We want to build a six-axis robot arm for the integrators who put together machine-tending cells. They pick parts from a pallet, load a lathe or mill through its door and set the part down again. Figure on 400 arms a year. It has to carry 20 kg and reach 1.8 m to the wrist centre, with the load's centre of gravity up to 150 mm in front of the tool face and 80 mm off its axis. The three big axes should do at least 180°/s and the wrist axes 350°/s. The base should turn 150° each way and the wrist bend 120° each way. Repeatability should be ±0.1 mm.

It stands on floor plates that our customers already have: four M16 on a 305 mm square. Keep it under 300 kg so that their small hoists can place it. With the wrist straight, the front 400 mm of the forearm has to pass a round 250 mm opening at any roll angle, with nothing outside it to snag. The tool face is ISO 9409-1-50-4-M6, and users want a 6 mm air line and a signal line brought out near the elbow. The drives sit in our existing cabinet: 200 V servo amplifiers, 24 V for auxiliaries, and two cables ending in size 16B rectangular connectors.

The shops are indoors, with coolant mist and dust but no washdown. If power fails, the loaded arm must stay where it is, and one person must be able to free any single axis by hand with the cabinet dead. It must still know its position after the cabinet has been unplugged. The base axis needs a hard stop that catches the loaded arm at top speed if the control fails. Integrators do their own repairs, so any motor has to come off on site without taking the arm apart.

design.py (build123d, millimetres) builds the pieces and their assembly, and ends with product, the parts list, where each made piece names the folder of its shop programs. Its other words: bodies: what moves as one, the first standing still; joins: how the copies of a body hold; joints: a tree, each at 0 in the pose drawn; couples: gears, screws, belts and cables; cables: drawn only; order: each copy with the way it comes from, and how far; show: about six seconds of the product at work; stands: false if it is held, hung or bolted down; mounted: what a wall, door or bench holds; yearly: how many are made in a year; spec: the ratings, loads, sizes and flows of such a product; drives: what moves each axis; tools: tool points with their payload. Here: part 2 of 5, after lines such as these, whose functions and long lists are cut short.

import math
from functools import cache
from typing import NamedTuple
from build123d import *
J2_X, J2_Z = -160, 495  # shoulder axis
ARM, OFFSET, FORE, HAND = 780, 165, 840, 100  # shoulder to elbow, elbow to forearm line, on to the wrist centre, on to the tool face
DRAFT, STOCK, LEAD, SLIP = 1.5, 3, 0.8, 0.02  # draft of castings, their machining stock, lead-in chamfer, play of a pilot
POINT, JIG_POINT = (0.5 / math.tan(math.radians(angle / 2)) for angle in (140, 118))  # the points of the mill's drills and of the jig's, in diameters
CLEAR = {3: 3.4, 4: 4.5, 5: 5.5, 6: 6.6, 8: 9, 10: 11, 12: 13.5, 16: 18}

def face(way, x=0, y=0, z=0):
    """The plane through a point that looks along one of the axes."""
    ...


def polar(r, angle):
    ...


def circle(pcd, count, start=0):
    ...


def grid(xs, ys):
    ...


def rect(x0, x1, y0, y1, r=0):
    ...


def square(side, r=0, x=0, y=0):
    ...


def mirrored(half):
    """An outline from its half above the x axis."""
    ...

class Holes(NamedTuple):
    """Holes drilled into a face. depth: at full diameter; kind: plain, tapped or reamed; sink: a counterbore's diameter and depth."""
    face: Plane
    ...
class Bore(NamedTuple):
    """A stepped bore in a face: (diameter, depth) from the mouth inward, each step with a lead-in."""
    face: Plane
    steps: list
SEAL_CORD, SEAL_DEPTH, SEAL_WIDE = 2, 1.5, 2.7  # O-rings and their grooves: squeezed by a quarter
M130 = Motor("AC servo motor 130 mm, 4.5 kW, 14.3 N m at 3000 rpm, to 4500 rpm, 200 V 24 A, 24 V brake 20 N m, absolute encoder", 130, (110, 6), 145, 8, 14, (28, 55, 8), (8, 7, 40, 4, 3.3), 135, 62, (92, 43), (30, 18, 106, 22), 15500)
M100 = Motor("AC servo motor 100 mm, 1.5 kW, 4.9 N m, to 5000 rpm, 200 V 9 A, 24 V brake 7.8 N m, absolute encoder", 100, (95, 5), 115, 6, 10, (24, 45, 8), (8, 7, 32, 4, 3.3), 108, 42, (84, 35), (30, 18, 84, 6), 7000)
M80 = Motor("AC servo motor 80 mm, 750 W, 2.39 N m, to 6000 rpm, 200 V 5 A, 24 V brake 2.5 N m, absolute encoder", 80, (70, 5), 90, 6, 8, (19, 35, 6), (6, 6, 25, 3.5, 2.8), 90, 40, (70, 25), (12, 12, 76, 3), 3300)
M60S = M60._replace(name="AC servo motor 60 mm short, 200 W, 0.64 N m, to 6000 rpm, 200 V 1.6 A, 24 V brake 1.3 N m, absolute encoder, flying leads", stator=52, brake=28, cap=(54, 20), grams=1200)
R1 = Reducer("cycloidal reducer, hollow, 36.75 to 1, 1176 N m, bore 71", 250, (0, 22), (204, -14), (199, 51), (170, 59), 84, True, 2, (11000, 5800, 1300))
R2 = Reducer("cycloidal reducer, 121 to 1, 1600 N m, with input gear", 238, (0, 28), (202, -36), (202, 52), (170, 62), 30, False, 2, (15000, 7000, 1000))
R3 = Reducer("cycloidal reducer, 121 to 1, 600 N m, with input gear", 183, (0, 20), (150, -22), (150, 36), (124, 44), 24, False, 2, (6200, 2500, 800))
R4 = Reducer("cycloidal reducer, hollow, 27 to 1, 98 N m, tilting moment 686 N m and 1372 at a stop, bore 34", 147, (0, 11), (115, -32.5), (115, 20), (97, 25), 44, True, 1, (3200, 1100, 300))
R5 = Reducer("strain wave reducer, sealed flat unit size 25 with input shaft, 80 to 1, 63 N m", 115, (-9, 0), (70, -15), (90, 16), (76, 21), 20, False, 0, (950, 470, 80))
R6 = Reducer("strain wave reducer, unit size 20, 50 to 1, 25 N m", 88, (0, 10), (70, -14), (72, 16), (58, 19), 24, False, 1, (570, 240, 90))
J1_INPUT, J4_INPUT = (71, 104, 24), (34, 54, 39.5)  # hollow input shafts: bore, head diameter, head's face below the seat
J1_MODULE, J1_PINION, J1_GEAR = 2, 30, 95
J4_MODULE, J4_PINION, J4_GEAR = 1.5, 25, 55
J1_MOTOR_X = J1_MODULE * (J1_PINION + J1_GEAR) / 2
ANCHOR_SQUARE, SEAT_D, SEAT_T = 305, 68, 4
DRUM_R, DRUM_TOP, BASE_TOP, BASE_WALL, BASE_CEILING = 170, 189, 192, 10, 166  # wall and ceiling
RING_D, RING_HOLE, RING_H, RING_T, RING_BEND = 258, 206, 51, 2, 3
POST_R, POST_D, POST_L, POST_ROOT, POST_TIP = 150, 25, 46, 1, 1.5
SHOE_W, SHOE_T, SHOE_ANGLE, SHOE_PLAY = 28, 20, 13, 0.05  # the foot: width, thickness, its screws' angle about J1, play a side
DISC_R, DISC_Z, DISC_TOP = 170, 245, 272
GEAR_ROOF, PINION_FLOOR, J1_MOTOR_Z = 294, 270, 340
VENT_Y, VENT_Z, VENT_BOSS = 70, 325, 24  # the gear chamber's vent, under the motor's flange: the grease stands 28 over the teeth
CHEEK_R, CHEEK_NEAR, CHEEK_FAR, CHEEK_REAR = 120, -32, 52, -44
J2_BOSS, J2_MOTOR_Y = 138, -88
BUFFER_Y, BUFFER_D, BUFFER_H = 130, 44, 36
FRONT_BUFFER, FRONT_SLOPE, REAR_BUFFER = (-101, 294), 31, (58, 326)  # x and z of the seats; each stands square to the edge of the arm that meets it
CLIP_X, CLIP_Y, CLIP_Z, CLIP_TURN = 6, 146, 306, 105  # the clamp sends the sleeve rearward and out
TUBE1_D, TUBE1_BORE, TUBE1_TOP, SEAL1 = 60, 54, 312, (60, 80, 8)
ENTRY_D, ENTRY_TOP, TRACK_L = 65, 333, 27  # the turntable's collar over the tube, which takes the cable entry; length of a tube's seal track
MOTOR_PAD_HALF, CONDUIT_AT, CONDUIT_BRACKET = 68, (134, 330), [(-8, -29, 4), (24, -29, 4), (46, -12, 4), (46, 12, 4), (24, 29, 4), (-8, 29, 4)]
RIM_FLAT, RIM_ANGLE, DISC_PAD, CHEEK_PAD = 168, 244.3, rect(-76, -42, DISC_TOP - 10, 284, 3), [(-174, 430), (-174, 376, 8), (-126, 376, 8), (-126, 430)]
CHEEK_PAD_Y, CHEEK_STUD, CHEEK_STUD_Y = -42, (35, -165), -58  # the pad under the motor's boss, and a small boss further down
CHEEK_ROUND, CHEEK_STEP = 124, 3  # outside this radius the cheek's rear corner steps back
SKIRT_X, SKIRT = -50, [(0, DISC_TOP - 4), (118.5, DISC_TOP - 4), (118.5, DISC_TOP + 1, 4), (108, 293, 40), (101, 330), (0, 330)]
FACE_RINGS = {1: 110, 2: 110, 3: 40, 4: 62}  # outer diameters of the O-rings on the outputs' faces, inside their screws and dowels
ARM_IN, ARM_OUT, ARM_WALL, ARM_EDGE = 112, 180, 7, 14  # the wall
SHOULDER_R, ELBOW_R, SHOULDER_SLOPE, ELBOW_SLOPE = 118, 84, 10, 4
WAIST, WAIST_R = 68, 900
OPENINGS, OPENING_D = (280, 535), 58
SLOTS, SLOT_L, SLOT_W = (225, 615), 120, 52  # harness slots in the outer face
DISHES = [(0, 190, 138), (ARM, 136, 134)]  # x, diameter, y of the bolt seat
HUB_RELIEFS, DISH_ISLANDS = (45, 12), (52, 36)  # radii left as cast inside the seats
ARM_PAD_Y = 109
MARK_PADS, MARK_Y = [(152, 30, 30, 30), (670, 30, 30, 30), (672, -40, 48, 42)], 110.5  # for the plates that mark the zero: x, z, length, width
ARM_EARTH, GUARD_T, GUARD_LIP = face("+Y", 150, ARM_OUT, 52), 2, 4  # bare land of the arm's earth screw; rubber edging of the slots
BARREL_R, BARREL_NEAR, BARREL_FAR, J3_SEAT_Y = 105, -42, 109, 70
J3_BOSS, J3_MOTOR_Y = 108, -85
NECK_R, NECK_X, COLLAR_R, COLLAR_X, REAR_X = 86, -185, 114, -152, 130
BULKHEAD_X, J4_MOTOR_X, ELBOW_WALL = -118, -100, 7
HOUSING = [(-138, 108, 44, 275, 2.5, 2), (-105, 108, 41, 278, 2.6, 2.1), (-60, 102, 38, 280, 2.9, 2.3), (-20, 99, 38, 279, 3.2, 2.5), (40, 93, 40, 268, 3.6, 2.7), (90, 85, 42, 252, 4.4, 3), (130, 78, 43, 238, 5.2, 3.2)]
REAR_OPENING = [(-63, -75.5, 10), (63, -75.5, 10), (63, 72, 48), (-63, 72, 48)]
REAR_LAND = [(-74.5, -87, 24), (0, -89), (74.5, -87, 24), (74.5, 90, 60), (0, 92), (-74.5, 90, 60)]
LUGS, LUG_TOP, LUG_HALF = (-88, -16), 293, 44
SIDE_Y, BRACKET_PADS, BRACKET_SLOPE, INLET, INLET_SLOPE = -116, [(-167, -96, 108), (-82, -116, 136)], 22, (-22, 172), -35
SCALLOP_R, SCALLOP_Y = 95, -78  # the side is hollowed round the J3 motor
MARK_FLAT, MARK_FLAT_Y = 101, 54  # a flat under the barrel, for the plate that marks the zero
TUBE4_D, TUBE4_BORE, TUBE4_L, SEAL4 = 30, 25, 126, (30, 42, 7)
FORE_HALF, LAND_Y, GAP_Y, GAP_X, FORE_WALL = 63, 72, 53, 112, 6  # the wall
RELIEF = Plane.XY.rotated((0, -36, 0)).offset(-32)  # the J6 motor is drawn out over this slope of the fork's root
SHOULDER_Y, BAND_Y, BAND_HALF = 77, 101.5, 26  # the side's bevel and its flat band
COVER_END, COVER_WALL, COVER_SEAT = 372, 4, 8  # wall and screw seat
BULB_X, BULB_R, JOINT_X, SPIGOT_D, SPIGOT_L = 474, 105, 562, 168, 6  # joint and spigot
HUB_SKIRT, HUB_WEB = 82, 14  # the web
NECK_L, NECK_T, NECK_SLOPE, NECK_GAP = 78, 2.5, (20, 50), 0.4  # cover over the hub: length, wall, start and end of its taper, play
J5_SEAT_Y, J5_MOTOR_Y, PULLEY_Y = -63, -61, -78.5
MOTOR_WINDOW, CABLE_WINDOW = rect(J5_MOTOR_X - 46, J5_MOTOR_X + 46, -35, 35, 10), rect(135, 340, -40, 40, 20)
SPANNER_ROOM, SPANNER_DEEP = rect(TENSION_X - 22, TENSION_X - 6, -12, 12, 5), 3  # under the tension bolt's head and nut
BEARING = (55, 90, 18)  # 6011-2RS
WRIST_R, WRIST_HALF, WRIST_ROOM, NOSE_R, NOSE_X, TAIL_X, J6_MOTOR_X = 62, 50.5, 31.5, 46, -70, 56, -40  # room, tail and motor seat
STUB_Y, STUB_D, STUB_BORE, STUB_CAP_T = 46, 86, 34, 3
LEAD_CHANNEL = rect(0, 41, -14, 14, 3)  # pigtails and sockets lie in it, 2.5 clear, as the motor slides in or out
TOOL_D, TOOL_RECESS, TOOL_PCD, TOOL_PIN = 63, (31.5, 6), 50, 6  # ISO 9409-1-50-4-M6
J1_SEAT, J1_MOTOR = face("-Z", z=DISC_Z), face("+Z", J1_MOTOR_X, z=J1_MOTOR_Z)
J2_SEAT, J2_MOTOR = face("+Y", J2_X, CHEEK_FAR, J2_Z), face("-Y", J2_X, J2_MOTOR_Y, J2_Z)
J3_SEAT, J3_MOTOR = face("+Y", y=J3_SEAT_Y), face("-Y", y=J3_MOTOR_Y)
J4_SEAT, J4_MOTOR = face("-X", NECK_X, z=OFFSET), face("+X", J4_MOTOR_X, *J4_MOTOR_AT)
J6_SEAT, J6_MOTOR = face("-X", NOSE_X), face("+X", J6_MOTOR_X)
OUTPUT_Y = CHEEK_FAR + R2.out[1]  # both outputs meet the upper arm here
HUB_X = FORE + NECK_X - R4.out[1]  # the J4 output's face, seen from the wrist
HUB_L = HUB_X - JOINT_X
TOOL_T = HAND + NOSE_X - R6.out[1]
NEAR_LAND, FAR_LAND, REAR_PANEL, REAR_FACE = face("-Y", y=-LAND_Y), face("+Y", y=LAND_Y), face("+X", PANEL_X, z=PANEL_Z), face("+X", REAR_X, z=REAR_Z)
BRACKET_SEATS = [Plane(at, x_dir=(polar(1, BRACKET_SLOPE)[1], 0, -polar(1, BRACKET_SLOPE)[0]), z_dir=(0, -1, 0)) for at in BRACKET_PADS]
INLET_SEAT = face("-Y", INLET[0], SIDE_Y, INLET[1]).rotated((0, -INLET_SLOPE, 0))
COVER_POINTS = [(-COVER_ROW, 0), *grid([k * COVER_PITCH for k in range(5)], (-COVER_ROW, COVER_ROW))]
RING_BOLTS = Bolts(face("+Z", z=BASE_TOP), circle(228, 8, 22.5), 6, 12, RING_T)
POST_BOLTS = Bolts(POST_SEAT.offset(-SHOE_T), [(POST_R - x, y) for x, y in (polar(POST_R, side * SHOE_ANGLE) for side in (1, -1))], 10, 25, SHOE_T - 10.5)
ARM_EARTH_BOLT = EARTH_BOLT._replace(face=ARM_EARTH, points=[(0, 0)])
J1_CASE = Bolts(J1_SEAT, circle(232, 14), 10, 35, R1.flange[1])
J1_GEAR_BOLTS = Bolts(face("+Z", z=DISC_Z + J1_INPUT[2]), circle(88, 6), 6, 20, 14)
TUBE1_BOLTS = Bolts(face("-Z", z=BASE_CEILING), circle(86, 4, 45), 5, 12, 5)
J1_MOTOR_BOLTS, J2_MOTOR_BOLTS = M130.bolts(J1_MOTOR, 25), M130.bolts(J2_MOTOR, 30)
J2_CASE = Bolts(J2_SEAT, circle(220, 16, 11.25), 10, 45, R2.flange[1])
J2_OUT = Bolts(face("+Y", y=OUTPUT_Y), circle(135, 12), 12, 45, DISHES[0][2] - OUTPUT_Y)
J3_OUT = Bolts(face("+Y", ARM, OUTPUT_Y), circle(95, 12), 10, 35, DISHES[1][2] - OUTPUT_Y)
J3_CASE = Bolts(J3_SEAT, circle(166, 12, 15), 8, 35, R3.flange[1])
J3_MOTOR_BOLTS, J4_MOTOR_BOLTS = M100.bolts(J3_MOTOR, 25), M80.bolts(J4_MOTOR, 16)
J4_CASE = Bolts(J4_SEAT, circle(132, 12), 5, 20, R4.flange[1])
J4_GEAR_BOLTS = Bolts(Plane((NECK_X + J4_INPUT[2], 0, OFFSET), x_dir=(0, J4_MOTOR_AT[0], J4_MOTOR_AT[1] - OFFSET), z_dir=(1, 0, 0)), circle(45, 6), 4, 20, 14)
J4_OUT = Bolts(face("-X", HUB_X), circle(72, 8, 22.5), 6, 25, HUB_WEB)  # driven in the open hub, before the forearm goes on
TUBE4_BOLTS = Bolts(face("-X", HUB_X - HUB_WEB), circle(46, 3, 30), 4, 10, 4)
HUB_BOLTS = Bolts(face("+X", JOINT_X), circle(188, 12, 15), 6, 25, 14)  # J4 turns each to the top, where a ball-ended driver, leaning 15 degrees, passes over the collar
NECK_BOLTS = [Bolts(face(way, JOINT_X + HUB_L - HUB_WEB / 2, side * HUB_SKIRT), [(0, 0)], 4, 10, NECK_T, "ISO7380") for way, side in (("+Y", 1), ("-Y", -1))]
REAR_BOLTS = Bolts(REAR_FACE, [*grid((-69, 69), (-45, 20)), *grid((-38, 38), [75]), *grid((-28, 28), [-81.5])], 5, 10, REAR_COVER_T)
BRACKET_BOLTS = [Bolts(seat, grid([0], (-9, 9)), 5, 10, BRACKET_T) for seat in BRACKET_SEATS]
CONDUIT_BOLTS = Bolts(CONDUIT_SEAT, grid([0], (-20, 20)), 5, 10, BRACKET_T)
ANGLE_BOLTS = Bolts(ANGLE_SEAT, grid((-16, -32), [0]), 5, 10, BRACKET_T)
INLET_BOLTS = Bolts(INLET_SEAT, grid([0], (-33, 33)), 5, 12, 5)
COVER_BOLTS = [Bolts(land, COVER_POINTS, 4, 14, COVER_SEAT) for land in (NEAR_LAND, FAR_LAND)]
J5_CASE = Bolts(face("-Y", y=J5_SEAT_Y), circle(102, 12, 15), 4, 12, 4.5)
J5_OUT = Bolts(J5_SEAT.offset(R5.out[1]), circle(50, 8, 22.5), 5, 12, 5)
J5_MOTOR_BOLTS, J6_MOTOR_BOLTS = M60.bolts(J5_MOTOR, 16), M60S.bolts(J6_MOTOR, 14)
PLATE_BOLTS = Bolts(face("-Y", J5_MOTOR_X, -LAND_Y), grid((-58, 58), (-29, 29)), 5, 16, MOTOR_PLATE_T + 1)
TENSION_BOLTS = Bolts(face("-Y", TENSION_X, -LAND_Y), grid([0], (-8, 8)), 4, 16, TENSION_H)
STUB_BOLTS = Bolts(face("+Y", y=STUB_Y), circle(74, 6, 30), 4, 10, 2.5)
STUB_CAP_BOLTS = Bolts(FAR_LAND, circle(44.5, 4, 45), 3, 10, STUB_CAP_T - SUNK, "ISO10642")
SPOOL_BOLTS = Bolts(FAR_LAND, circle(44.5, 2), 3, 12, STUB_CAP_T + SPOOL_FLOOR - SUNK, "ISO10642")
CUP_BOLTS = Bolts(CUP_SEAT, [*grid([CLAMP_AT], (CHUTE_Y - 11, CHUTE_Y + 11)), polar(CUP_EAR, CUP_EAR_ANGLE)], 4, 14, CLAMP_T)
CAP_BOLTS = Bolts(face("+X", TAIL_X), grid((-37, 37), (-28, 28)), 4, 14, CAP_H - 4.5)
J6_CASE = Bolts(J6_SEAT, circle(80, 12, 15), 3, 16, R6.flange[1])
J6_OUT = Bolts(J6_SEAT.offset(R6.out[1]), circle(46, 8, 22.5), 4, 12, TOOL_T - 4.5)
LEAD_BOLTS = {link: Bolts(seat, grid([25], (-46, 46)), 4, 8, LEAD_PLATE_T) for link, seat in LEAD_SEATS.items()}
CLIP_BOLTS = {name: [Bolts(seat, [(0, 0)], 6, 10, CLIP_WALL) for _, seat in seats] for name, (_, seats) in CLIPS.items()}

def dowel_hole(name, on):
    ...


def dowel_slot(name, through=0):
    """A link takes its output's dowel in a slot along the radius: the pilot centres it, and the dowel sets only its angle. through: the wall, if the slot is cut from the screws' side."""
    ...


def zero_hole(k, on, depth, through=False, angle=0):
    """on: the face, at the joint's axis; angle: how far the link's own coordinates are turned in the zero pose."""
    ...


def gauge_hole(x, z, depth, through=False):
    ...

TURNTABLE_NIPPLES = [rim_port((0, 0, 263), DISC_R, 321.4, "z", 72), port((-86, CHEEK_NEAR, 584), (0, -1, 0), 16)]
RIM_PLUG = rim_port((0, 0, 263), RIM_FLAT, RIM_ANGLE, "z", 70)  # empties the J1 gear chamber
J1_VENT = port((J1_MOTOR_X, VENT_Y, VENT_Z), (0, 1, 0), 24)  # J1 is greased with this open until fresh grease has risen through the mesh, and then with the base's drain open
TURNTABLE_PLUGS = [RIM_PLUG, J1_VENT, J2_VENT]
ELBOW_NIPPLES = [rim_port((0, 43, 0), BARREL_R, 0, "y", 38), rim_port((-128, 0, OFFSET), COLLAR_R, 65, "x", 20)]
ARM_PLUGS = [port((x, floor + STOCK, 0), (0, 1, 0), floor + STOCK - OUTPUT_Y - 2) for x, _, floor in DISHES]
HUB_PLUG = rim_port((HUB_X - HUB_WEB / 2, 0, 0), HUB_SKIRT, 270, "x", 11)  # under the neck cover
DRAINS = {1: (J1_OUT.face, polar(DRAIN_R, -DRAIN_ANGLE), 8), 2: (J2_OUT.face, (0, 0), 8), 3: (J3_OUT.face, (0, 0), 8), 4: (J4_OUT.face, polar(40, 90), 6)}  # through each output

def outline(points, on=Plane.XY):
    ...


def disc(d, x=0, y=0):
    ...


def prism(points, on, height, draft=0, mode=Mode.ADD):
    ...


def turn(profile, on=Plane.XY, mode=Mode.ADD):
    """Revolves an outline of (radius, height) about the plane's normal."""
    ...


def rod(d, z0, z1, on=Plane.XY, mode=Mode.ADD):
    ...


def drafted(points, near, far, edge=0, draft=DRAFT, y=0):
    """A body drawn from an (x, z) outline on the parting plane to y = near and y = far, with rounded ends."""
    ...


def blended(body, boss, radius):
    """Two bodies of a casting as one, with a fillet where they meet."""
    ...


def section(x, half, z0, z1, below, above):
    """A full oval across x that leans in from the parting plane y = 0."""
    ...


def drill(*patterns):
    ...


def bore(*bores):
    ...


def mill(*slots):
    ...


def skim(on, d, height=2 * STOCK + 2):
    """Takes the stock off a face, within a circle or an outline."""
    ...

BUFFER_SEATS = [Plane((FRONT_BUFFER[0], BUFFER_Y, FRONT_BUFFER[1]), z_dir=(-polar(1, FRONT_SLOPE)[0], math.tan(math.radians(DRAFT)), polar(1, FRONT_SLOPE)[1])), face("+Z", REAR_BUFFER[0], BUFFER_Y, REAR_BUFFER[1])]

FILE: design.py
@cache
def turntable_body():
    front, chin = J2_X - CHEEK_R, J2_Z - CHEEK_R * math.tan(math.radians(22.5))
    cheek = [(front, J2_Z + CHEEK_R, CHEEK_R), (front, chin, CHEEK_R), (front + chin - 306, 306, 30), (front + chin - 306, DISC_Z + 10), (CHEEK_REAR, DISC_Z + 10), (CHEEK_REAR, J2_Z + CHEEK_R, 32)]
    flare = [(CHEEK_NEAR, 700), (CHEEK_NEAR, 385, 160), (-78, 270), (-78, 240), (CHEEK_FAR - 2, 240), (CHEEK_FAR - 2, 700)]
    with BuildPart(mode=Mode.PRIVATE) as side:
        add(drafted(cheek, -90, 90))
        prism(flare, face("+X", -300), 300, mode=Mode.INTERSECT)
        fillet([e for e in side.edges() if e.center().Z > DISC_Z + 27 and e.bounding_box().max.Y < CHEEK_NEAR + 1 and not (e.geom_type == GeomType.LINE and abs((e % 0).X) > 0.99 and e.center().Z < 600)], 7)
    with BuildPart(mode=Mode.PRIVATE) as corner:
        turn([(CHEEK_ROUND - 1, 5), (CHEEK_ROUND + 2, -CHEEK_STEP, 2), (200, -CHEEK_STEP), (200, 5)], face("-Y", J2_X, CHEEK_NEAR, J2_Z))
        prism(rect(0, 200, 0, 200), face("-Y", J2_X, 0, J2_Z), 60, mode=Mode.INTERSECT)
    with BuildPart() as casting:
        turn([(0, DISC_Z - 10), (DISC_R, DISC_Z - 10), (DISC_R, DISC_TOP, 6), (132, DISC_TOP + 8, 25), (110, GEAR_ROOF + 7, 20), (0, GEAR_ROOF + 28)])
        add(blended(side.part, drafted(square(J2_BOSS + 4, 8, J2_X, J2_Z), J2_MOTOR_Y - STOCK, 0), 6))
        add(corner.part, mode=Mode.SUBTRACT)
        turn([(0, 0), (CHEEK_R - 0.8, 0), (CHEEK_R - 2.5, CHEEK_FAR + STOCK), (0, CHEEK_FAR + STOCK)], face("+Y", J2_X, z=J2_Z))
        with BuildPart(mode=Mode.PRIVATE) as gusset:  # under the motor's boss
            add(drafted([(-128, 432), (-112, 292, 6), (-92, 292, 6), (-92, 432)], -110, 0))
            prism([(0, 440), (-70, 440), (-48, 370, 120), (-86, 280), (0, 280)], face("+X", -300), 300, mode=Mode.INTERSECT)
        add([gusset.part, drafted(CHEEK_PAD, CHEEK_PAD_Y, 0), drafted(DISC_PAD, -148, 0)])
        with BuildPart(mode=Mode.PRIVATE) as skirt:  # blends the cheek's front into the disc, over the stop post's screws
            turn(SKIRT, face("+Z", SKIRT_X))
            prism([(y + (1 if y < 0 else -1), *rest) for y, *rest in flare], face("+X", -300), 190, mode=Mode.INTERSECT)
        add(skirt.part)
        prism(disc(12), face("-Y", J2_X + CHEEK_STUD[0], 0, J2_Z + CHEEK_STUD[1]).offset(-CHEEK_STUD_Y - 20), 20, DRAFT)
        turn([(0, GEAR_ROOF), (46, GEAR_ROOF), (46, ENTRY_TOP - 0.7, 4), (0, ENTRY_TOP + 1.6)])
        pad = J1_MOTOR_Z + STOCK + 2
        add(drafted(rect(J1_MOTOR_X - 69, J1_MOTOR_X + 69, J1_MOTOR_Z - 22, pad, 3), -MOTOR_PAD_HALF, MOTOR_PAD_HALF))
        turn([(0, DISC_Z + 4), (38, DISC_Z + 4), (47, DISC_Z + 16), (48, DISC_Z + 45, 10), (64, J1_MOTOR_Z - 18), (0, J1_MOTOR_Z - 18)], face("+Z", J1_MOTOR_X))
        turn([(0, -30), (VENT_BOSS / 2 + 1, -30), (VENT_BOSS / 2, 0, 1.5), (0, 0)], J1_VENT.face)
        half, end, (x, z) = BUFFER_D / 2 + 0.5, BUFFER_Y + BUFFER_D / 2 + 1, REAR_BUFFER
        with BuildPart(mode=Mode.PRIVATE) as seat:  # ends round, flush with its buffer
            add(drafted(rect(x - 28, x + 28, DISC_Z + 6, z + STOCK + 4, 6), 0, end + 5))
            prism([(x - 2 * half, -5), (x + 2 * half, -5), (x + half - 2, end, half), (x - half + 2, end, half)], face("+Z", z=DISC_Z), 100, mode=Mode.INTERSECT)
        x, z = FRONT_BUFFER
        with BuildPart(mode=Mode.PRIVATE) as wedge:  # backs the front buffer
            add(drafted(rect(x - 16, x + 44, DISC_Z + 6, z + 25, 6), 0, end))
            skim(BUFFER_SEATS[0], square(400), 80)
        add([seat.part, wedge.part])
        add(drafted(rect(CLIP_X - 42, CLIP_X + 16, DISC_Z + 14, CLIP_Z + STOCK + 4, 6), 0, CLIP_Y + 14))
        skim(RIM_PLUG.face, 90)
        add(drafted(rect(-400, 400, DISC_Z - 5.6, 800), -200, 200, draft=1.1), mode=Mode.INTERSECT)
    return casting.part


@cache
def turntable_room():
    with BuildPart() as core:  # the J1 gear chamber
        turn([(0, DISC_Z - 40), (99, DISC_Z - 40), (99, DISC_Z + 16), (101, DISC_Z + 18), (101, GEAR_ROOF, 4), (TUBE1_D / 2, GEAR_ROOF), (TUBE1_D / 2, GEAR_ROOF + 60), (0, GEAR_ROOF + 60)])
        turn([(0, PINION_FLOOR), (37, PINION_FLOOR, 4), (37, GEAR_ROOF, 8), (52, J1_MOTOR_Z - 14, 8), (52, J1_MOTOR_Z + 35), (0, J1_MOTOR_Z + 35)], face("+Z", J1_MOTOR_X))
    with BuildPart() as shoulder:  # the J2 grease chamber
        turn([(0, J2_MOTOR_Y - 30), (52, J2_MOTOR_Y - 30), (52, J2_MOTOR_Y + 7), (58, J2_MOTOR_Y + 7, 3), (58, CHEEK_NEAR + 12, 8), (98, CHEEK_NEAR + 12, 8), (98, CHEEK_FAR + 40), (0, CHEEK_FAR + 40)], face("+Y", J2_X, z=J2_Z))
        turn([(0, CHEEK_NEAR + 13), (20, CHEEK_NEAR + 13, 5), (20, 8, 5), (0, 8)], face("+Y", -88, z=582))
    with BuildPart() as pocket:  # lightens the cheek's foot from behind
        prism([(-178, -366, 6), (-130, -322, 10), (-58, -322, 8), (-58, -412, 6), (-112, -372, 80)], face("+Y", y=CHEEK_NEAR + 12), 110)
    return core.part, shoulder.part, pocket.part


def shoe(play=0):
    """The stop post's foot, or its pocket: a slot that curves about J1."""
    half, (c, s) = SHOE_W / 2 - play, polar(1, SHOE_ANGLE)
    (outer, outer_end), (inner, inner_end) = (((POST_R - r / c, 0, r), (POST_R - r * c + half * s, r * s + half * c, half)) for r in (POST_R + half, POST_R - half))
    return mirrored([outer, outer_end, inner_end, inner])


J1_BORE = Bore(J1_SEAT, [(R1.back[0], 16)])
SEAL1_BORE = Bore(face("-Z", z=GEAR_ROOF), [(SEAL1[1], SEAL1[2] + 0.5), (ENTRY_D, ENTRY_TOP - GEAR_ROOF + 1)])
J1_MOTOR_BORE, J2_MOTOR_BORE = Bore(J1_MOTOR, [(M130.pilot[0], 8)]), Bore(J2_MOTOR, [(M130.pilot[0], 8)])
J2_BORE = Bore(J2_SEAT, [(R2.back[0], 38)])
DISC_ZERO = zero_hole(1, J1_SEAT, 37, True)
TOOLING_HOLES = DISC_ZERO._replace(points=[*DISC_ZERO.points, polar(152, 320)])  # hold it on the mill
CHEEK_ZERO = zero_hole(2, face("+Y", J2_X, CHEEK_FAR - 2, J2_Z), 12)
CHEEK_HOLES = [Holes(face("-Y", J2_X, y, J2_Z), points, 4, 6, "tapped", False) for y, points in ((CHEEK_NEAR, [(2, 93), (14, 93), (-86, -65)]), (CHEEK_PAD_Y, [(-7, -92), (11, -92)]), (CHEEK_STUD_Y, [CHEEK_STUD]))]  # for a user's cable ties
TURNTABLE_PADS = [(BUFFER_SEATS[1], 80), (face("+Z", CLIP_X - 13, CLIP_Y, CLIP_Z), 63)]
BUFFER_HOLES = [Holes(on, [(0, 0)], 10, 18, "tapped", False) for on in BUFFER_SEATS]


def make_turntable():
    with BuildPart() as turntable:
        add(turntable_body())
        add(turntable_room(), mode=Mode.SUBTRACT)
        skim(J1_SEAT, square(420))
        skim(J1_MOTOR, square(170))
        skim(J2_SEAT, 2 * CHEEK_R + 6)
        skim(J2_MOTOR, square(160))
        for on, d in TURNTABLE_PADS:
            skim(on, d)
        skim(POST_BOLTS.face, shoe(), SHOE_T + 1)
        bore(J1_BORE, SEAL1_BORE, J1_MOTOR_BORE, J2_MOTOR_BORE, J2_BORE)
        drill(POST_BOLTS.tapped(), J1_CASE.tapped(), J2_CASE.tapped(), J1_MOTOR_BOLTS.tapped(), J2_MOTOR_BOLTS.tapped(), TOOLING_HOLES, CHEEK_ZERO, *CHEEK_HOLES, *BUFFER_HOLES, CLIP_BOLTS["P-clip"][0].tapped(), CONDUIT_BOLTS.tapped(),
              *TURNTABLE_NIPPLES, *TURNTABLE_PLUGS)
    return turntable.part


def arm_half_width(x):
    big, small = math.radians(SHOULDER_SLOPE), math.radians(ELBOW_SLOPE)
    return max(SHOULDER_R / math.cos(big) - x * math.tan(big), WAIST, ELBOW_R / math.cos(small) - (ARM - x) * math.tan(small))


ARM_MID, ARM_PARTING = (ARM_IN + ARM_OUT) / 2, 136
WAIST_FROM = (SHOULDER_R / math.cos(math.radians(SHOULDER_SLOPE)) - WAIST) / math.tan(math.radians(SHOULDER_SLOPE))
WAIST_TO = ARM - (ELBOW_R / math.cos(math.radians(ELBOW_SLOPE)) - WAIST) / math.tan(math.radians(ELBOW_SLOPE))


@cache
def upper_arm_body():
    shape = mirrored([(x, arm_half_width(x), r) for x, r in ((-SHOULDER_R, SHOULDER_R), (WAIST_FROM, WAIST_R), (WAIST_TO, WAIST_R), (ARM + ELBOW_R, ELBOW_R))])
    with BuildPart() as casting:
        add(drafted(shape, ARM_IN, ARM_OUT, ARM_EDGE, 2, ARM_PARTING))
        for (x, d, floor), pad, reducer, relief in zip(DISHES, (100, 68), (R2, R3), HUB_RELIEFS):
            axis, pilot = face("+Y", x), reducer.out[0] / 2 - STOCK
            turn([(0, ARM_PAD_Y - STOCK), (pad, ARM_PAD_Y - STOCK), (pad + 2, ARM_IN + 2), (0, ARM_IN + 2)], axis)
            turn([(0, ARM_PAD_Y - 5), (pilot, ARM_PAD_Y - 5), (pilot - 1, OUTPUT_Y - STOCK), (relief + 1, OUTPUT_Y - STOCK), (relief, OUTPUT_Y + 2), (0, OUTPUT_Y + 2)], axis, Mode.SUBTRACT)
            turn([(0, floor + STOCK), (d / 2 - 3, floor + STOCK, 4), (d / 2, ARM_OUT, 3), (d / 2 + 3.5, ARM_OUT + 0.2), (d / 2 + 3.5, ARM_OUT + 5), (0, ARM_OUT + 5)], axis, Mode.SUBTRACT)
        for x, z, length, width in MARK_PADS:
            prism(rect(x - length / 2, x + length / 2, z - width / 2, z + width / 2, 4), face("-Y", y=ARM_IN + 2), ARM_IN + 2 - MARK_Y, 10)
        prism(disc(18), ARM_EARTH, STOCK, 10)
    return casting.part


def slot(x, by=0):
    return rect(x - SLOT_L / 2 - by, x + SLOT_L / 2 + by, -SLOT_W / 2 - by, SLOT_W / 2 + by, SLOT_W / 2 + by)


@cache
def upper_arm_room():
    shape = mirrored([(x, arm_half_width(x) - ARM_WALL - 1, r) for x, r in ((108, 14), (WAIST_FROM, WAIST_R), (WAIST_TO, WAIST_R), (ARM - 76, 14))])
    with BuildPart() as core:
        prism(shape, face("+Y", y=ARM_IN + ARM_WALL), ARM_OUT - ARM_IN - 2 * ARM_WALL)
        fillet([e for f in core.faces().filter_by(Plane.XZ) for e in f.edges()], 8)
        for x in OPENINGS:
            rod(OPENING_D, ARM_IN - 25, ARM_MID, face("+Y", x))
        for x in SLOTS:
            prism(slot(x), face("+Y", y=ARM_MID), ARM_OUT + 25 - ARM_MID)
    return core.part


ARM_BORES = [Bore(face("-Y", x, ARM_PAD_Y), [(r.out[0], OUTPUT_Y - ARM_PAD_Y)]) for x, r in ((0, R2), (ARM, R3))]
ARM_GROOVES = {k: (seat.face.offset(ARM_PAD_Y - OUTPUT_Y), FACE_RINGS[k] / 2 - SEAL_WIDE, FACE_RINGS[k] / 2) for k, seat in zip((2, 3), ARM_BORES)}  # keep the drained grease off the joint faces
ARM_SEATS = [(face("+Y", x, floor), island, d / 2 - 8) for (x, d, floor), island in zip(DISHES, DISH_ISLANDS)]
MARK_HOLES = Holes(face("-Y", y=MARK_Y), [(x - length / 2 + 15, z + dz) for x, z, length, _ in MARK_PADS for dz in (-7, 7)], 5, ARM_IN + ARM_WALL - MARK_Y, "tapped")
ARM_TAPS = [b.tapped(ARM_WALL) for b in (ANGLE_BOLTS, CLIP_BOLTS["P-clip"][2], ARM_EARTH_BOLT)]
ARM_DOWELS = [dowel_slot("J2"), dowel_slot("J3")]
ARM_ZEROS = [zero_hole(2, face("-Y", y=ARM_IN), ARM_OUT - ARM_IN, True, 90), zero_hole(3, face("-Y", ARM, MARK_Y), ARM_IN + ARM_WALL - MARK_Y, True, 90)]
PIN_WAY = zero_hole(3, face("+Y", ARM, ARM_OUT), ARM_WALL, True, 90)._replace(d=8, kind="plain")  # lets the pin through the outer wall


def make_upper_arm():
    with BuildPart() as arm:
        add(upper_arm_body())
        add(upper_arm_room(), mode=Mode.SUBTRACT)
        for seat, (on, inner, outer) in zip(ARM_BORES, ARM_SEATS):
            skim(seat.face, seat.steps[0][0] * 1.22)
            turn(rect(inner, outer, 0, STOCK + 1), on, Mode.SUBTRACT)
        skim(ARM_EARTH, 24)
        bore(*ARM_BORES)
        for on, inner, outer in ARM_GROOVES.values():
            turn(rect(inner, outer, -SEAL_DEPTH, 1), on, Mode.SUBTRACT)
        drill(J2_OUT.clear(), J3_OUT.clear(), *ARM_PLUGS, MARK_HOLES, *ARM_TAPS, *ARM_ZEROS, PIN_WAY)
        mill(*ARM_DOWELS)
    return arm.part


J4_AXIS, J4_PAD = face("+X", z=OFFSET), 74


@cache
def elbow_body():
    lean = math.tan(math.radians(1.1))
    with BuildPart(mode=Mode.PRIVATE) as barrel:
        turn([(0, BARREL_NEAR), (BARREL_R + BARREL_NEAR * lean, BARREL_NEAR, 10), (BARREL_R, 0), (BARREL_R - (BARREL_FAR + STOCK) * lean, BARREL_FAR + STOCK), (0, BARREL_FAR + STOCK)], face("+Y"))
    with BuildPart() as casting:
        loft([section(*row) for row in HOUSING])
        add(drafted(rect(NECK_X, REAR_X - 5, -200, 400), -150, 150), mode=Mode.INTERSECT)
        prism(disc(2 * SCALLOP_R), face("-Y", y=SCALLOP_Y), 40, -5, Mode.SUBTRACT)
        prism(REAR_LAND, REAR_FACE.offset(-12), 20)
        turn([(0, NECK_X - 10), (NECK_R, NECK_X - 10), (NECK_R, COLLAR_X, 4), (COLLAR_R, COLLAR_X + 10, 5), (COLLAR_R, -114, 6), (100, -104), (0, -104)], J4_AXIS)
        add(blended(barrel.part, drafted(square(J3_BOSS + 4, 8), J3_MOTOR_Y - STOCK, 0), 6))
        add(drafted([(-90, 20), (-146, 24, 5), (-128, 70, 5), (-80, 70)], 0, 100, 3))  # a rib that props the collar on the barrel
        for x in LUGS:  # pads for a valve or wire feeder
            add(drafted(rect(x - 17, x + 17, 250, LUG_TOP, 5), -LUG_HALF, LUG_HALF, 3))
        for seat in BRACKET_SEATS:
            prism(rect(-13, 13, -17, 17, 11), seat.offset(-62), 62 + STOCK, DRAFT)
        prism(rect(-31, 31, -44, 44, 24), INLET_SEAT.offset(-50), 50 + STOCK, DRAFT)
        prism(rect(-200, -100, 110, 240), face("-Y", y=150), 150 - BARREL_FAR + 0.5, mode=Mode.SUBTRACT)  # the collar clears the upper arm
        add(drafted(rect(NECK_X - 5, REAR_X + 5, -200, 400), -150, 150), mode=Mode.INTERSECT)
    return casting.part


@cache
def elbow_room():
    wall = ELBOW_WALL
    with BuildPart() as core:  # the dry room, for the J4 motor and the cables
        loft([section(x, half - wall - 1, z0 + wall, z1 - wall - 1, below, above) for x, half, z0, z1, below, above in HOUSING])
        prism(square(400, 0, 0, OFFSET), face("+X", J4_MOTOR_X - 2), REAR_X - 12 - J4_MOTOR_X, mode=Mode.INTERSECT)
        rod(2 * (SCALLOP_R + wall + 1), -wall, 40, face("-Y", y=SCALLOP_Y), Mode.SUBTRACT)
        turn([(0, BARREL_NEAR + wall), (BARREL_R - wall - 1, BARREL_NEAR + wall, 5), (BARREL_R - wall - 1, 32, 5), (0, 32)], face("+Y"))
        turn([(0, -60), (56, -60), (56, 32, 4), (BARREL_R - 4, 32, 6), (BARREL_R - 4, 120), (0, 120)], face("+Y"), Mode.SUBTRACT)
        prism(square(J4_PAD, 7), J4_MOTOR.offset(-3), STOCK + 3, mode=Mode.SUBTRACT)  # the motor's pad
        prism(REAR_OPENING, REAR_FACE.offset(-20), 60)
        rod(42, -50, 30, INLET_SEAT)
    with BuildPart() as roll:  # the J4 gear chamber
        turn([(0, NECK_X - 40), (54.5, NECK_X - 40), (54.5, -144), (92, -144, 4), (102, -134, 4), (102, BULKHEAD_X, 4), (0, BULKHEAD_X)], J4_AXIS)
        rod(M80.pilot[0] - 6, -25, 20, J4_MOTOR)
    with BuildPart() as lift:  # the J3 grease chamber
        turn([(0, J3_MOTOR_Y - 30), (44, J3_MOTOR_Y - 30), (44, J3_MOTOR_Y + 6), (49, J3_MOTOR_Y + 6, 2), (49, 38, 6), (72, 38, 4), (72, J3_SEAT_Y + STOCK), (90, J3_SEAT_Y + STOCK), (90, BARREL_FAR + 35), (0, BARREL_FAR + 35)], face("+Y"))
    return core.part, roll.part, lift.part


J3_BORE = Bore(face("+Y", y=BARREL_FAR), [(R3.od + 3, BARREL_FAR - J3_SEAT_Y), (R3.back[0], BARREL_FAR - J3_SEAT_Y + 25)])
J3_MOTOR_BORE, J4_MOTOR_BORE = Bore(J3_MOTOR, [(M100.pilot[0], 7)]), Bore(J4_MOTOR, [(M80.pilot[0], J4_MOTOR_X - BULKHEAD_X + 1)])
J4_BORE = Bore(J4_SEAT, [(R4.back[0], 42)])
SEAL4_BORE = Bore(face("-X", BULKHEAD_X, z=OFFSET), [(SEAL4[1], SEAL4[2] + 0.5), (TUBE4_D + 4, J4_MOTOR_X - BULKHEAD_X + STOCK + 1)])
LUG_HOLES = Holes(face("+Z", z=LUG_TOP), grid(LUGS, (-28, 28)), 8, 10, "tapped", False)
MARK_SEAT = face("-Z", 0, MARK_FLAT_Y, -MARK_FLAT)
MARK_TAPS = Holes(MARK_SEAT, grid((-7, 7), [-8]), 5, 8, "tapped", False, point=JIG_POINT)
BARREL_ZERO, NECK_ZERO = zero_hole(3, J3_BORE.face, 10), gauge_hole(NECK_X + 9, OFFSET + NECK_R, 8)


def make_elbow_housing():
    with BuildPart() as housing:
        add(elbow_body())
        add(elbow_room(), mode=Mode.SUBTRACT)
        skim(J4_SEAT, 2 * NECK_R + 10)
        skim(REAR_FACE, square(260))
        skim(J3_BORE.face, 2 * BARREL_R + 4)
        skim(J3_MOTOR, square(J3_BOSS + 8, 10))
        skim(face("-Y", y=SIDE_Y), rect(-130, 40, 80, 240))
        skim(BRACKET_SEATS[0], rect(-13, 13, -17, 17, 11), STOCK + 1)
        skim(J4_MOTOR, square(J4_PAD + 1, 5), STOCK + 1)
        skim(MARK_SEAT, rect(-40, 40, MARK_FLAT_Y - BARREL_FAR - 1, 0))
        bore(J3_BORE, J3_MOTOR_BORE, J4_MOTOR_BORE, J4_BORE, SEAL4_BORE)
        drill(J3_CASE.tapped(), J3_MOTOR_BOLTS.tapped(), J4_CASE.tapped(), J4_MOTOR_BOLTS.tapped(), REAR_BOLTS.tapped(), INLET_BOLTS.tapped(), *(b.tapped() for b in BRACKET_BOLTS), LUG_HOLES, MARK_TAPS, BARREL_ZERO, NECK_ZERO, *ELBOW_NIPPLES)
    return housing.part


def forearm_section(wall=0):
    """Flat above and below; each side has two bevels and a band."""
    quarter = [(BAND_Y - wall + BAND_HALF * math.tan(math.radians(DRAFT)), 0), (BAND_Y - wall, BAND_HALF - wall / 3, 12), (SHOULDER_Y - wall / 2, FORE_HALF - wall, 7)]
    return mirrored(quarter + [(-y, z, *r) for y, z, *r in quarter[::-1]])

@cache
def forearm_body():
    lean = math.tan(math.radians(DRAFT))
    land = LAND_Y + STOCK + 1
    with BuildPart(mode=Mode.PRIVATE) as plan:  # the fork and the covers' lands, seen from above
        shape = mirrored([(GAP_X, GAP_Y, 22), (-100, GAP_Y), (-100, land), (COVER_END - STOCK - 1, land, 3), (COVER_END - STOCK - 1, 130), (JOINT_X + 5, 130)])
        for way in ("+Z", "-Z"):
            prism(shape, face(way), BULB_R + 5, DRAFT)
    with BuildPart() as casting:
        prism(forearm_section(), face("+X", -FORE_HALF - 1), FORE_HALF + JOINT_X - 25)
        prism(rect(-FORE_HALF, 700, -FORE_HALF - 9, FORE_HALF + 9), face("+Y", y=-120), 240, mode=Mode.INTERSECT)
        for side in (1, -1):  # the fork's round nose
            prism([(0, side * FORE_HALF), (-FORE_HALF, side * FORE_HALF, FORE_HALF), (-FORE_HALF, 0), (-80, 0), (-80, side * 80), (0, side * 80)], face("+Y", y=-120), 240, mode=Mode.SUBTRACT)
        turn([(0, BULB_X), (55, BULB_X - 2), (BULB_R - 3, BULB_X + 16, 40), (BULB_R, JOINT_X - 20, 200), (BULB_R, JOINT_X + 10), (0, JOINT_X + 10)], face("+X"))
        add(plan.part, mode=Mode.INTERSECT)
        prism(rect(60, 260, -33, 33), RELIEF, 60, -3, Mode.SUBTRACT)
    return casting.part


@cache
def forearm_room():
    inner = FORE_HALF - FORE_WALL
    with BuildPart() as core:
        prism(rect(-LAND_Y + 10, LAND_Y - 10, -inner, inner, 10), face("+X", GAP_X + 9), COVER_END + 20 - GAP_X)
        prism(rect(60, 260, -42, 42), RELIEF.offset(-FORE_WALL), 60, mode=Mode.SUBTRACT)
        prism(forearm_section(FORE_WALL), face("+X", COVER_END + 8), BULB_X + 36 - COVER_END)
        turn([(0, BULB_X + 7), (54, BULB_X + 5), (BULB_R - 10, BULB_X + 21, 33), (BULB_R - 7, JOINT_X - 34, 6), (SPIGOT_D / 2 - STOCK, JOINT_X - 20, 6), (SPIGOT_D / 2 - STOCK, JOINT_X + 45), (0, JOINT_X + 45)], face("+X"))
        prism(MOTOR_WINDOW, NEAR_LAND.offset(-15), 50)
        prism(CABLE_WINDOW, FAR_LAND.offset(-15), 50)
    with BuildPart() as eyes:
        rod(R5.front[0] - 2 * STOCK, -LAND_Y - 30, LAND_Y + 30, face("+Y"))
    return core.part, eyes.part


J5_BORE = Bore(NEAR_LAND, [(R5.od + 0.6, LAND_Y + J5_SEAT_Y), (R5.front[0], LAND_Y - GAP_Y + 1)])
BEARING_BORE = Bore(FAR_LAND, [(BEARING[1] - 0.02, LAND_Y - GAP_Y + 1)])  # M7
SPIGOT_BORE = Bore(HUB_BOLTS.face, [(SPIGOT_D, SPIGOT_L + 2)])
LAND = rect(-100, COVER_END, -90, 90)
NEAR_COVER_HOLES = COVER_BOLTS[0]._replace(points=COVER_POINTS[3:]).tapped()  # the three at the nose go into jacking holes of the reducer's flange
FOREARM_NEAR_HOLES = {"reducer screws": J5_CASE.tapped(-J5_SEAT_Y - GAP_Y), "cover screws": NEAR_COVER_HOLES, "motor plate screws": PLATE_BOLTS.tapped(10), "tension block screws": TENSION_BOLTS.tapped(10)}
FOREARM_FAR_HOLES = {"cover screws": COVER_BOLTS[1].tapped(), "lead plate screws": LEAD_BOLTS["forearm"].tapped(10), "lead cup screws": CUP_BOLTS.tapped(), "zero hole": zero_hole(5, FAR_LAND, LAND_Y - GAP_Y, True)}


def make_forearm():
    with BuildPart() as forearm:
        add(forearm_body())
        add(forearm_room(), mode=Mode.SUBTRACT)
        skim(NEAR_LAND, LAND, 40)
        skim(FAR_LAND, LAND, 40)
        skim(SPIGOT_BORE.face, 2 * BULB_R + 10)
        skim(NEAR_LAND.offset(-SPANNER_DEEP), SPANNER_ROOM)
        bore(J5_BORE, BEARING_BORE, SPIGOT_BORE)
        drill(*FOREARM_NEAR_HOLES.values(), *FOREARM_FAR_HOLES.values(), HUB_BOLTS.tapped(), dowel_hole("hub", HUB_BOLTS.face))
    return forearm.part


def cover_shell(half, end):
    """A long hat on z = 0, round about the wrist's axis, from the (across, high) outline of its half."""
    with BuildPart(mode=Mode.PRIVATE) as hat:
        prism([(-y, z, *r) for y, z, *r in half[::-1] if y] + [p for p in half if p[0]], face("+X"), end + 5)
        revolve(outline(half, Plane.YZ), Axis.Z, 180)
        prism(square(200), face("+X", end).rotated((0, -DRAFT, 0)), 10, mode=Mode.SUBTRACT)
    return hat.part


COVER_H, COVER_RIM = BAND_Y - LAND_Y, SHOULDER_Y - LAND_Y
COVER_SIDE = [(0, COVER_H), (BAND_HALF, COVER_H, 12), (FORE_HALF - 0.2, COVER_RIM, 5), (FORE_HALF, -2), (0, -2)]


@cache
def forearm_cover_body():
    return cover_shell(COVER_SIDE, COVER_END + 2)


@cache
def forearm_cover_room():
    inside = [(0, COVER_H - COVER_WALL), (BAND_HALF - 1.2, COVER_H - COVER_WALL, 8), (FORE_HALF - 7, COVER_RIM - 0.3, 3), (FORE_HALF - 6.2, -20), (0, -20)]
    with BuildPart() as core:
        add(cover_shell(inside, COVER_END - 7))
        for x, y in COVER_POINTS:  # screw bosses
            turn([(0, -2), (6, -2), (7.5, 30), (0, 30)], face("+Z", x, y), Mode.SUBTRACT)
    return core.part


COVER_HOLES = COVER_BOLTS[0].clear(8, Plane.XY)
COVER_TRIM = COVER_END - 0.5


def make_forearm_cover():
    with BuildPart() as cover:
        add(forearm_cover_body())
        add(forearm_cover_room(), mode=Mode.SUBTRACT)
        skim(face("-Z"), square(900))
        skim(face("+X", COVER_TRIM), square(200))
        drill(COVER_HOLES)
    return cover.part


@cache
def wrist_body_body():
    side, waist = WRIST_HALF + 8, WRIST_R - 3
    with BuildPart() as casting:
        turn([(0, -side), (WRIST_R, -side), (WRIST_R, -36, 3), (waist, -31, 3), (waist, 31, 3), (WRIST_R, 36, 3), (WRIST_R, side), (0, side)], face("+Y"))
        turn([(0, NOSE_X - 8), (NOSE_R, NOSE_X - 8), (NOSE_R, NOSE_X + 12, 30), (NOSE_R + 3, -25), (0, -25)], face("+X"))
        for way in ("+Z", "-Z"):  # seat of the motor's cap
            prism(rect(20, TAIL_X + STOCK + 1, -46, 46, 3), face(way), 40, DRAFT)
        with BuildPart(mode=Mode.PRIVATE) as plan:
            for way in ("+Z", "-Z"):
                prism(rect(NOSE_X - 3.5, TAIL_X + STOCK + 1.5, -WRIST_HALF - 3.5, WRIST_HALF + 3.5), face(way), 70, DRAFT)
        add(plan.part, mode=Mode.INTERSECT)
    return casting.part


@cache
def wrist_body_room():
    with BuildPart() as core:
        turn([(0, -WRIST_ROOM + 2), (WRIST_R - 10, -WRIST_ROOM + 2, 4), (WRIST_R - 10, WRIST_ROOM - 2, 4), (0, WRIST_ROOM - 2)], face("+Y"))
        prism(square(200), face("-X", J6_MOTOR_X + STOCK), 50, mode=Mode.SUBTRACT)
        prism(square(2 * WRIST_ROOM, 6), J6_MOTOR.offset(STOCK), TAIL_X - J6_MOTOR_X + 25)
        turn([(0, NOSE_X - 30), (R6.back[0] / 2 - STOCK, NOSE_X - 30), (R6.back[0] / 2 - STOCK, NOSE_X + 12), (22, NOSE_X + 12), (22, 0), (0, 0)], face("+X"))
        rod(56, 0, WRIST_HALF + 30, face("+Y"))
        prism(LEAD_CHANNEL, face("+X"), TAIL_X + 25 + STOCK)
    return core.part


WRIST_OUT_BORE = Bore(face("-Y", y=-WRIST_HALF), [(R5.front[0] + 2, WRIST_HALF + J5_SEAT_Y + R5.front[1] + 1), (R5.out[0], WRIST_HALF + J5_SEAT_Y + R5.out[1])])
WRIST_STUB_BORE = Bore(face("+Y", y=WRIST_HALF), [(STUB_D, WRIST_HALF - STUB_Y), (62, WRIST_HALF - WRIST_ROOM + 3)])
J6_BORE = Bore(J6_SEAT, [(R6.back[0], 15)])
J6_MOTOR_BORE = Bore(J6_MOTOR, [(M60S.pilot[0], 16)])
J6_MOTOR_SEAT = square(2 * WRIST_ROOM - 1, 10)
J5_OUT_HOLES = J5_OUT.clear(-J5_SEAT_Y - R5.out[1] - WRIST_ROOM - J5_OUT.grip + 2)
WRIST_DOWEL = dowel_slot("J5")
WRIST_ZEROS = [zero_hole(5, WRIST_STUB_BORE.face, 8), gauge_hole(NOSE_X + 7, NOSE_R, 6)]


def make_wrist_body():
    with BuildPart() as wrist:
        add(wrist_body_body())
        add(wrist_body_room(), mode=Mode.SUBTRACT)
        for on in (WRIST_OUT_BORE.face, WRIST_STUB_BORE.face, J6_SEAT, CAP_BOLTS.face):
            skim(on, square(170))
        skim(J6_MOTOR, J6_MOTOR_SEAT, STOCK + 1)
        bore(WRIST_OUT_BORE, WRIST_STUB_BORE, J6_BORE, J6_MOTOR_BORE)
        drill(J5_OUT_HOLES, STUB_BOLTS.tapped(), J6_CASE.tapped(), J6_MOTOR_BOLTS.tapped(), CAP_BOLTS.tapped(), *WRIST_ZEROS)
        mill(WRIST_DOWEL)
    return wrist.part


# ---- Turned pieces. Each profile is (radius, height), from the lowest end outward and round.
HUB_FACE, HUB_R = face("+X", JOINT_X), BULB_R - NECK_T - 0.2
HUB_PROFILE = [(SPIGOT_D / 2 - 8, -SPIGOT_L, -1), (SPIGOT_D / 2 - 0.09, -SPIGOT_L, -LEAD), (SPIGOT_D / 2 - 0.09, 0), (HUB_R, 0, -0.5), (HUB_R, HUB_BOLTS.grip, -0.5), (HUB_SKIRT, HUB_BOLTS.grip, 4), (HUB_SKIRT, HUB_L + 23, -1),
               (R4.od / 2 + 2.5, HUB_L + 23, -0.5), (R4.od / 2 + 2.5, HUB_L + 3, 1), (R4.out[0] / 2, HUB_L + 3, -LEAD), (R4.out[0] / 2, HUB_L), (FACE_RINGS[4] / 2, HUB_L, -0.3), (FACE_RINGS[4] / 2, HUB_L - SEAL_DEPTH),
               (TUBE4_D / 2 + 2, HUB_L - SEAL_DEPTH, -0.5), (TUBE4_D / 2 + 2, HUB_L - HUB_WEB, -LEAD), (SPIGOT_D / 2 - 14, HUB_L - HUB_WEB, 8)]


def seen_from(plane, holes):
    """The same holes in the coordinates of a piece that stands on the plane."""
    return holes._replace(face=Plane(plane.location.inverse() * holes.face.location))


HUB_HOLES = [seen_from(HUB_FACE, h) for h in (HUB_BOLTS.clear(), J4_OUT.clear(), TUBE4_BOLTS.tapped(), dowel_hole("hub", face("-X", JOINT_X))._replace(points=[polar(94, -90)]))]
NECK_TAPS = [seen_from(HUB_FACE, b.tapped()) for b in NECK_BOLTS]
HUB_DOWEL, HUB_ZERO = (seen_from(HUB_FACE, h) for h in (dowel_slot("J4", HUB_WEB), gauge_hole(HUB_X + 17, HUB_SKIRT, HUB_SKIRT - R4.od / 2 - 2.5, True)))
HUB_DRAIN = [seen_from(HUB_FACE, h) for h in (HUB_PLUG, Holes(HUB_PLUG.face, [(0, 0)], 5, HUB_SKIRT - DRAINS[4][1][1], through=False, point=JIG_POINT),
                                              Holes(face("+X", HUB_X), [(0, -DRAINS[4][1][1])], DRAINS[4][2], HUB_WEB / 2 + 1, through=False, point=JIG_POINT))]


def make_forearm_hub():
    with BuildPart() as hub:
        turn(HUB_PROFILE)
        drill(*HUB_HOLES, *NECK_TAPS, HUB_ZERO)
        mill(HUB_DOWEL)
        for way in HUB_DRAIN:
            drill(way)
    return hub.part


def tube_profile(d, bore_d, length, flange_d, flange_t, pilot_l):
    """A cable guard: its flange lies under z = 0, its pilot above, and its tip is the seal's hardened and ground track."""
    pilot = d / 2 + 2 - SLIP
    return [(bore_d / 2, -flange_t, -LEAD), (flange_d / 2, -flange_t, -0.5), (flange_d / 2, 0, -0.5), (pilot, 0), (pilot, pilot_l, -LEAD), (d / 2 + 0.5, pilot_l),
            (d / 2 + 0.5, length - TRACK_L - 3), (d / 2, length - TRACK_L), (d / 2, length - 3), (d / 2 - 1, length), (bore_d / 2, length, -0.5)]


TUBE1_PROFILE = tube_profile(TUBE1_D, TUBE1_BORE, TUBE1_TOP - BASE_CEILING, 100, TUBE1_BOLTS.grip, 12)
TUBE4_PROFILE = tube_profile(TUBE4_D, TUBE4_BORE, TUBE4_L, 56, TUBE4_BOLTS.grip, 8)
TUBE1_HOLES, TUBE4_HOLES = TUBE1_BOLTS.clear(on=face("-Z")), TUBE4_BOLTS.clear(on=face("-Z"))
TUBE_RING_Z = 4


def turned(profile, *holes):
    with BuildPart() as piece:
        turn(profile)
        if holes:
            drill(*holes)
    return piece.part


def tube(profile, d, holes):
    """With the groove for an O-ring in its pilot."""
    with BuildPart() as piece:
        turn(profile)
        turn(rect(d / 2 + 2 - SEAL_DEPTH, d, TUBE_RING_Z - SEAL_WIDE / 2, TUBE_RING_Z + SEAL_WIDE / 2), mode=Mode.SUBTRACT)
        drill(holes)
    return piece.part


def make_j1_tube():
    return tube(TUBE1_PROFILE, TUBE1_D, TUBE1_HOLES)


def make_j4_tube():
    return tube(TUBE4_PROFILE, TUBE4_D, TUBE4_HOLES)


SEAT_PROFILE = [(CLEAR[16] / 2, 0, -0.3), (SEAT_D / 2 - 0.05, 0, -0.5), (SEAT_D / 2 - 0.05, SEAT_T, -0.5), (CLEAR[16] / 2, SEAT_T, -1)]


def make_anchor_seat():
    return turned(SEAT_PROFILE)


RING_PROFILE = [(RING_HOLE / 2, 0), (RING_D / 2, 0, RING_BEND + RING_T), (RING_D / 2, RING_H), (RING_D / 2 - RING_T, RING_H), (RING_D / 2 - RING_T, RING_T, RING_BEND), (RING_HOLE / 2, RING_T)]
RING_CLEAR = RING_BOLTS.clear(on=Plane.XY)


def make_guard_ring():
    return turned(RING_PROFILE, RING_CLEAR)


STUB_T, STUB_SEAT = 7, LAND_Y - BEARING[2] - STUB_Y
STUB_PROFILE = [(STUB_BORE / 2, 0, -1.5), (STUB_D / 2 - SLIP, 0, -LEAD), (STUB_D / 2 - SLIP, STUB_T, -0.5), (BEARING[0] / 2 + 4, STUB_T), (BEARING[0] / 2 + 4, STUB_SEAT), (BEARING[0] / 2 + 0.005, STUB_SEAT),
                (BEARING[0] / 2 + 0.005, LAND_Y - STUB_Y - 0.2, -1), (STUB_BORE / 2, LAND_Y - STUB_Y - 0.2, -0.5)]
STUB_HOLES = [STUB_BOLTS.clear(STUB_T - STUB_BOLTS.grip, Plane.XY), STUB_CAP_BOLTS._replace(points=STUB_CAP_BOLTS.points + SPOOL_BOLTS.points).tapped(on=face("+Z", z=LAND_Y - STUB_Y - 0.2))]


def make_wrist_stub():
    return turned(STUB_PROFILE, *STUB_HOLES)


TOOL_PROFILE = [(0, 0), (R6.out[0] / 2, 0), (R6.out[0] / 2, -2.5, -0.5), (TOOL_D / 2 - 0.01, -2.5, -0.3), (TOOL_D / 2 - 0.01, TOOL_T, -LEAD), (TOOL_RECESS[0] / 2, TOOL_T, -LEAD), (TOOL_RECESS[0] / 2, TOOL_T - TOOL_RECESS[1]), (0, TOOL_T - TOOL_RECESS[1])]
TOOL_HOLES = [J6_OUT.clear(TOOL_T - J6_OUT.grip, Plane.XY), Holes(face("+Z", z=TOOL_T), circle(TOOL_PCD, 4, 45), 6, TOOL_T, "tapped"), Holes(face("+Z", z=TOOL_T), [(0, TOOL_PCD / 2)], TOOL_PIN, TOOL_T, "reamed")]
TOOL_DOWEL = seen_from(J6_OUT.face, dowel_slot("J6", TOOL_T))


def make_tool_flange():
    with BuildPart() as flange:
        turn(TOOL_PROFILE)
        drill(*TOOL_HOLES)
        mill(TOOL_DOWEL)
    return flange.part


# ---- Gears and pulleys
# The wheels are finish-hobbed from bar of 30 HRC and phosphated, so that no quench moves their teeth; their chambers are full of semi-fluid grease. At peak torque
# the J1 flanks bear 610 MPa and the J4 flanks 430, of 750. With a tooth grinder they would be case-hardened and ground
class Wheel(NamedTuple):
    module: float
    count: int
    band: tuple  # the teeth run from z to z
    blank: list


def pinion(motor, module, count, start, end, hub, recess=0):
    """Seats on the shaft's shoulder, and is drawn onto it by the screw in the shaft's end."""
    r, tip, seat, clamp = motor.shaft[0] / 2, module * (count + 2) / 2, motor.pilot[1] + 1, motor.shaft[1] + 1
    mouth = [(recess / 2, end, -0.5), (recess / 2, clamp, 1), (r, clamp, -0.5)] if recess else [(r, end, -0.5)]
    return Wheel(module, count, (start, end), [(r, seat, -LEAD), (hub / 2, seat, -0.5), (hub / 2, start, 1), (tip, start, -0.5), (tip, end, -1), *mouth])


def centre_gear(shaft, module, count, start, end, hub, lip, inside):
    """Centred by a recess on the head of a reducer's hollow input shaft."""
    tip = module * (count + 2) / 2
    return Wheel(module, count, (start, end), [(shaft[1] / 2, -lip, -0.5), (hub / 2, -lip, -0.5), (hub / 2, start, 1), (tip, start, -0.5), (tip, end, -1), *inside, (inside[-1][0], 0, -0.5), (shaft[1] / 2, 0)])


WHEELS = {
    "J1 pinion": pinion(M130, J1_MODULE, J1_PINION, 48, 68, 46, 38),
    "J4 pinion": pinion(M80, J4_MODULE, J4_PINION, 20, 36, 30),
    "J1 gear": centre_gear(J1_INPUT, J1_MODULE, J1_GEAR, 5, 21, 116, 3, [(84, 21, -0.5), (84, J1_GEAR_BOLTS.grip, 1), (36, J1_GEAR_BOLTS.grip, -0.5)]),
    "J4 gear": centre_gear(J4_INPUT, J4_MODULE, J4_GEAR, 9.5, 23.5, 60, 2, [(17, 23.5, -0.5)]),
}
J1_GEAR_HOLES, J4_GEAR_HOLES = J1_GEAR_BOLTS.clear(on=Plane.XY), J4_GEAR_BOLTS.clear(WHEELS["J4 gear"].band[1] - J4_GEAR_BOLTS.grip, Plane.XY)
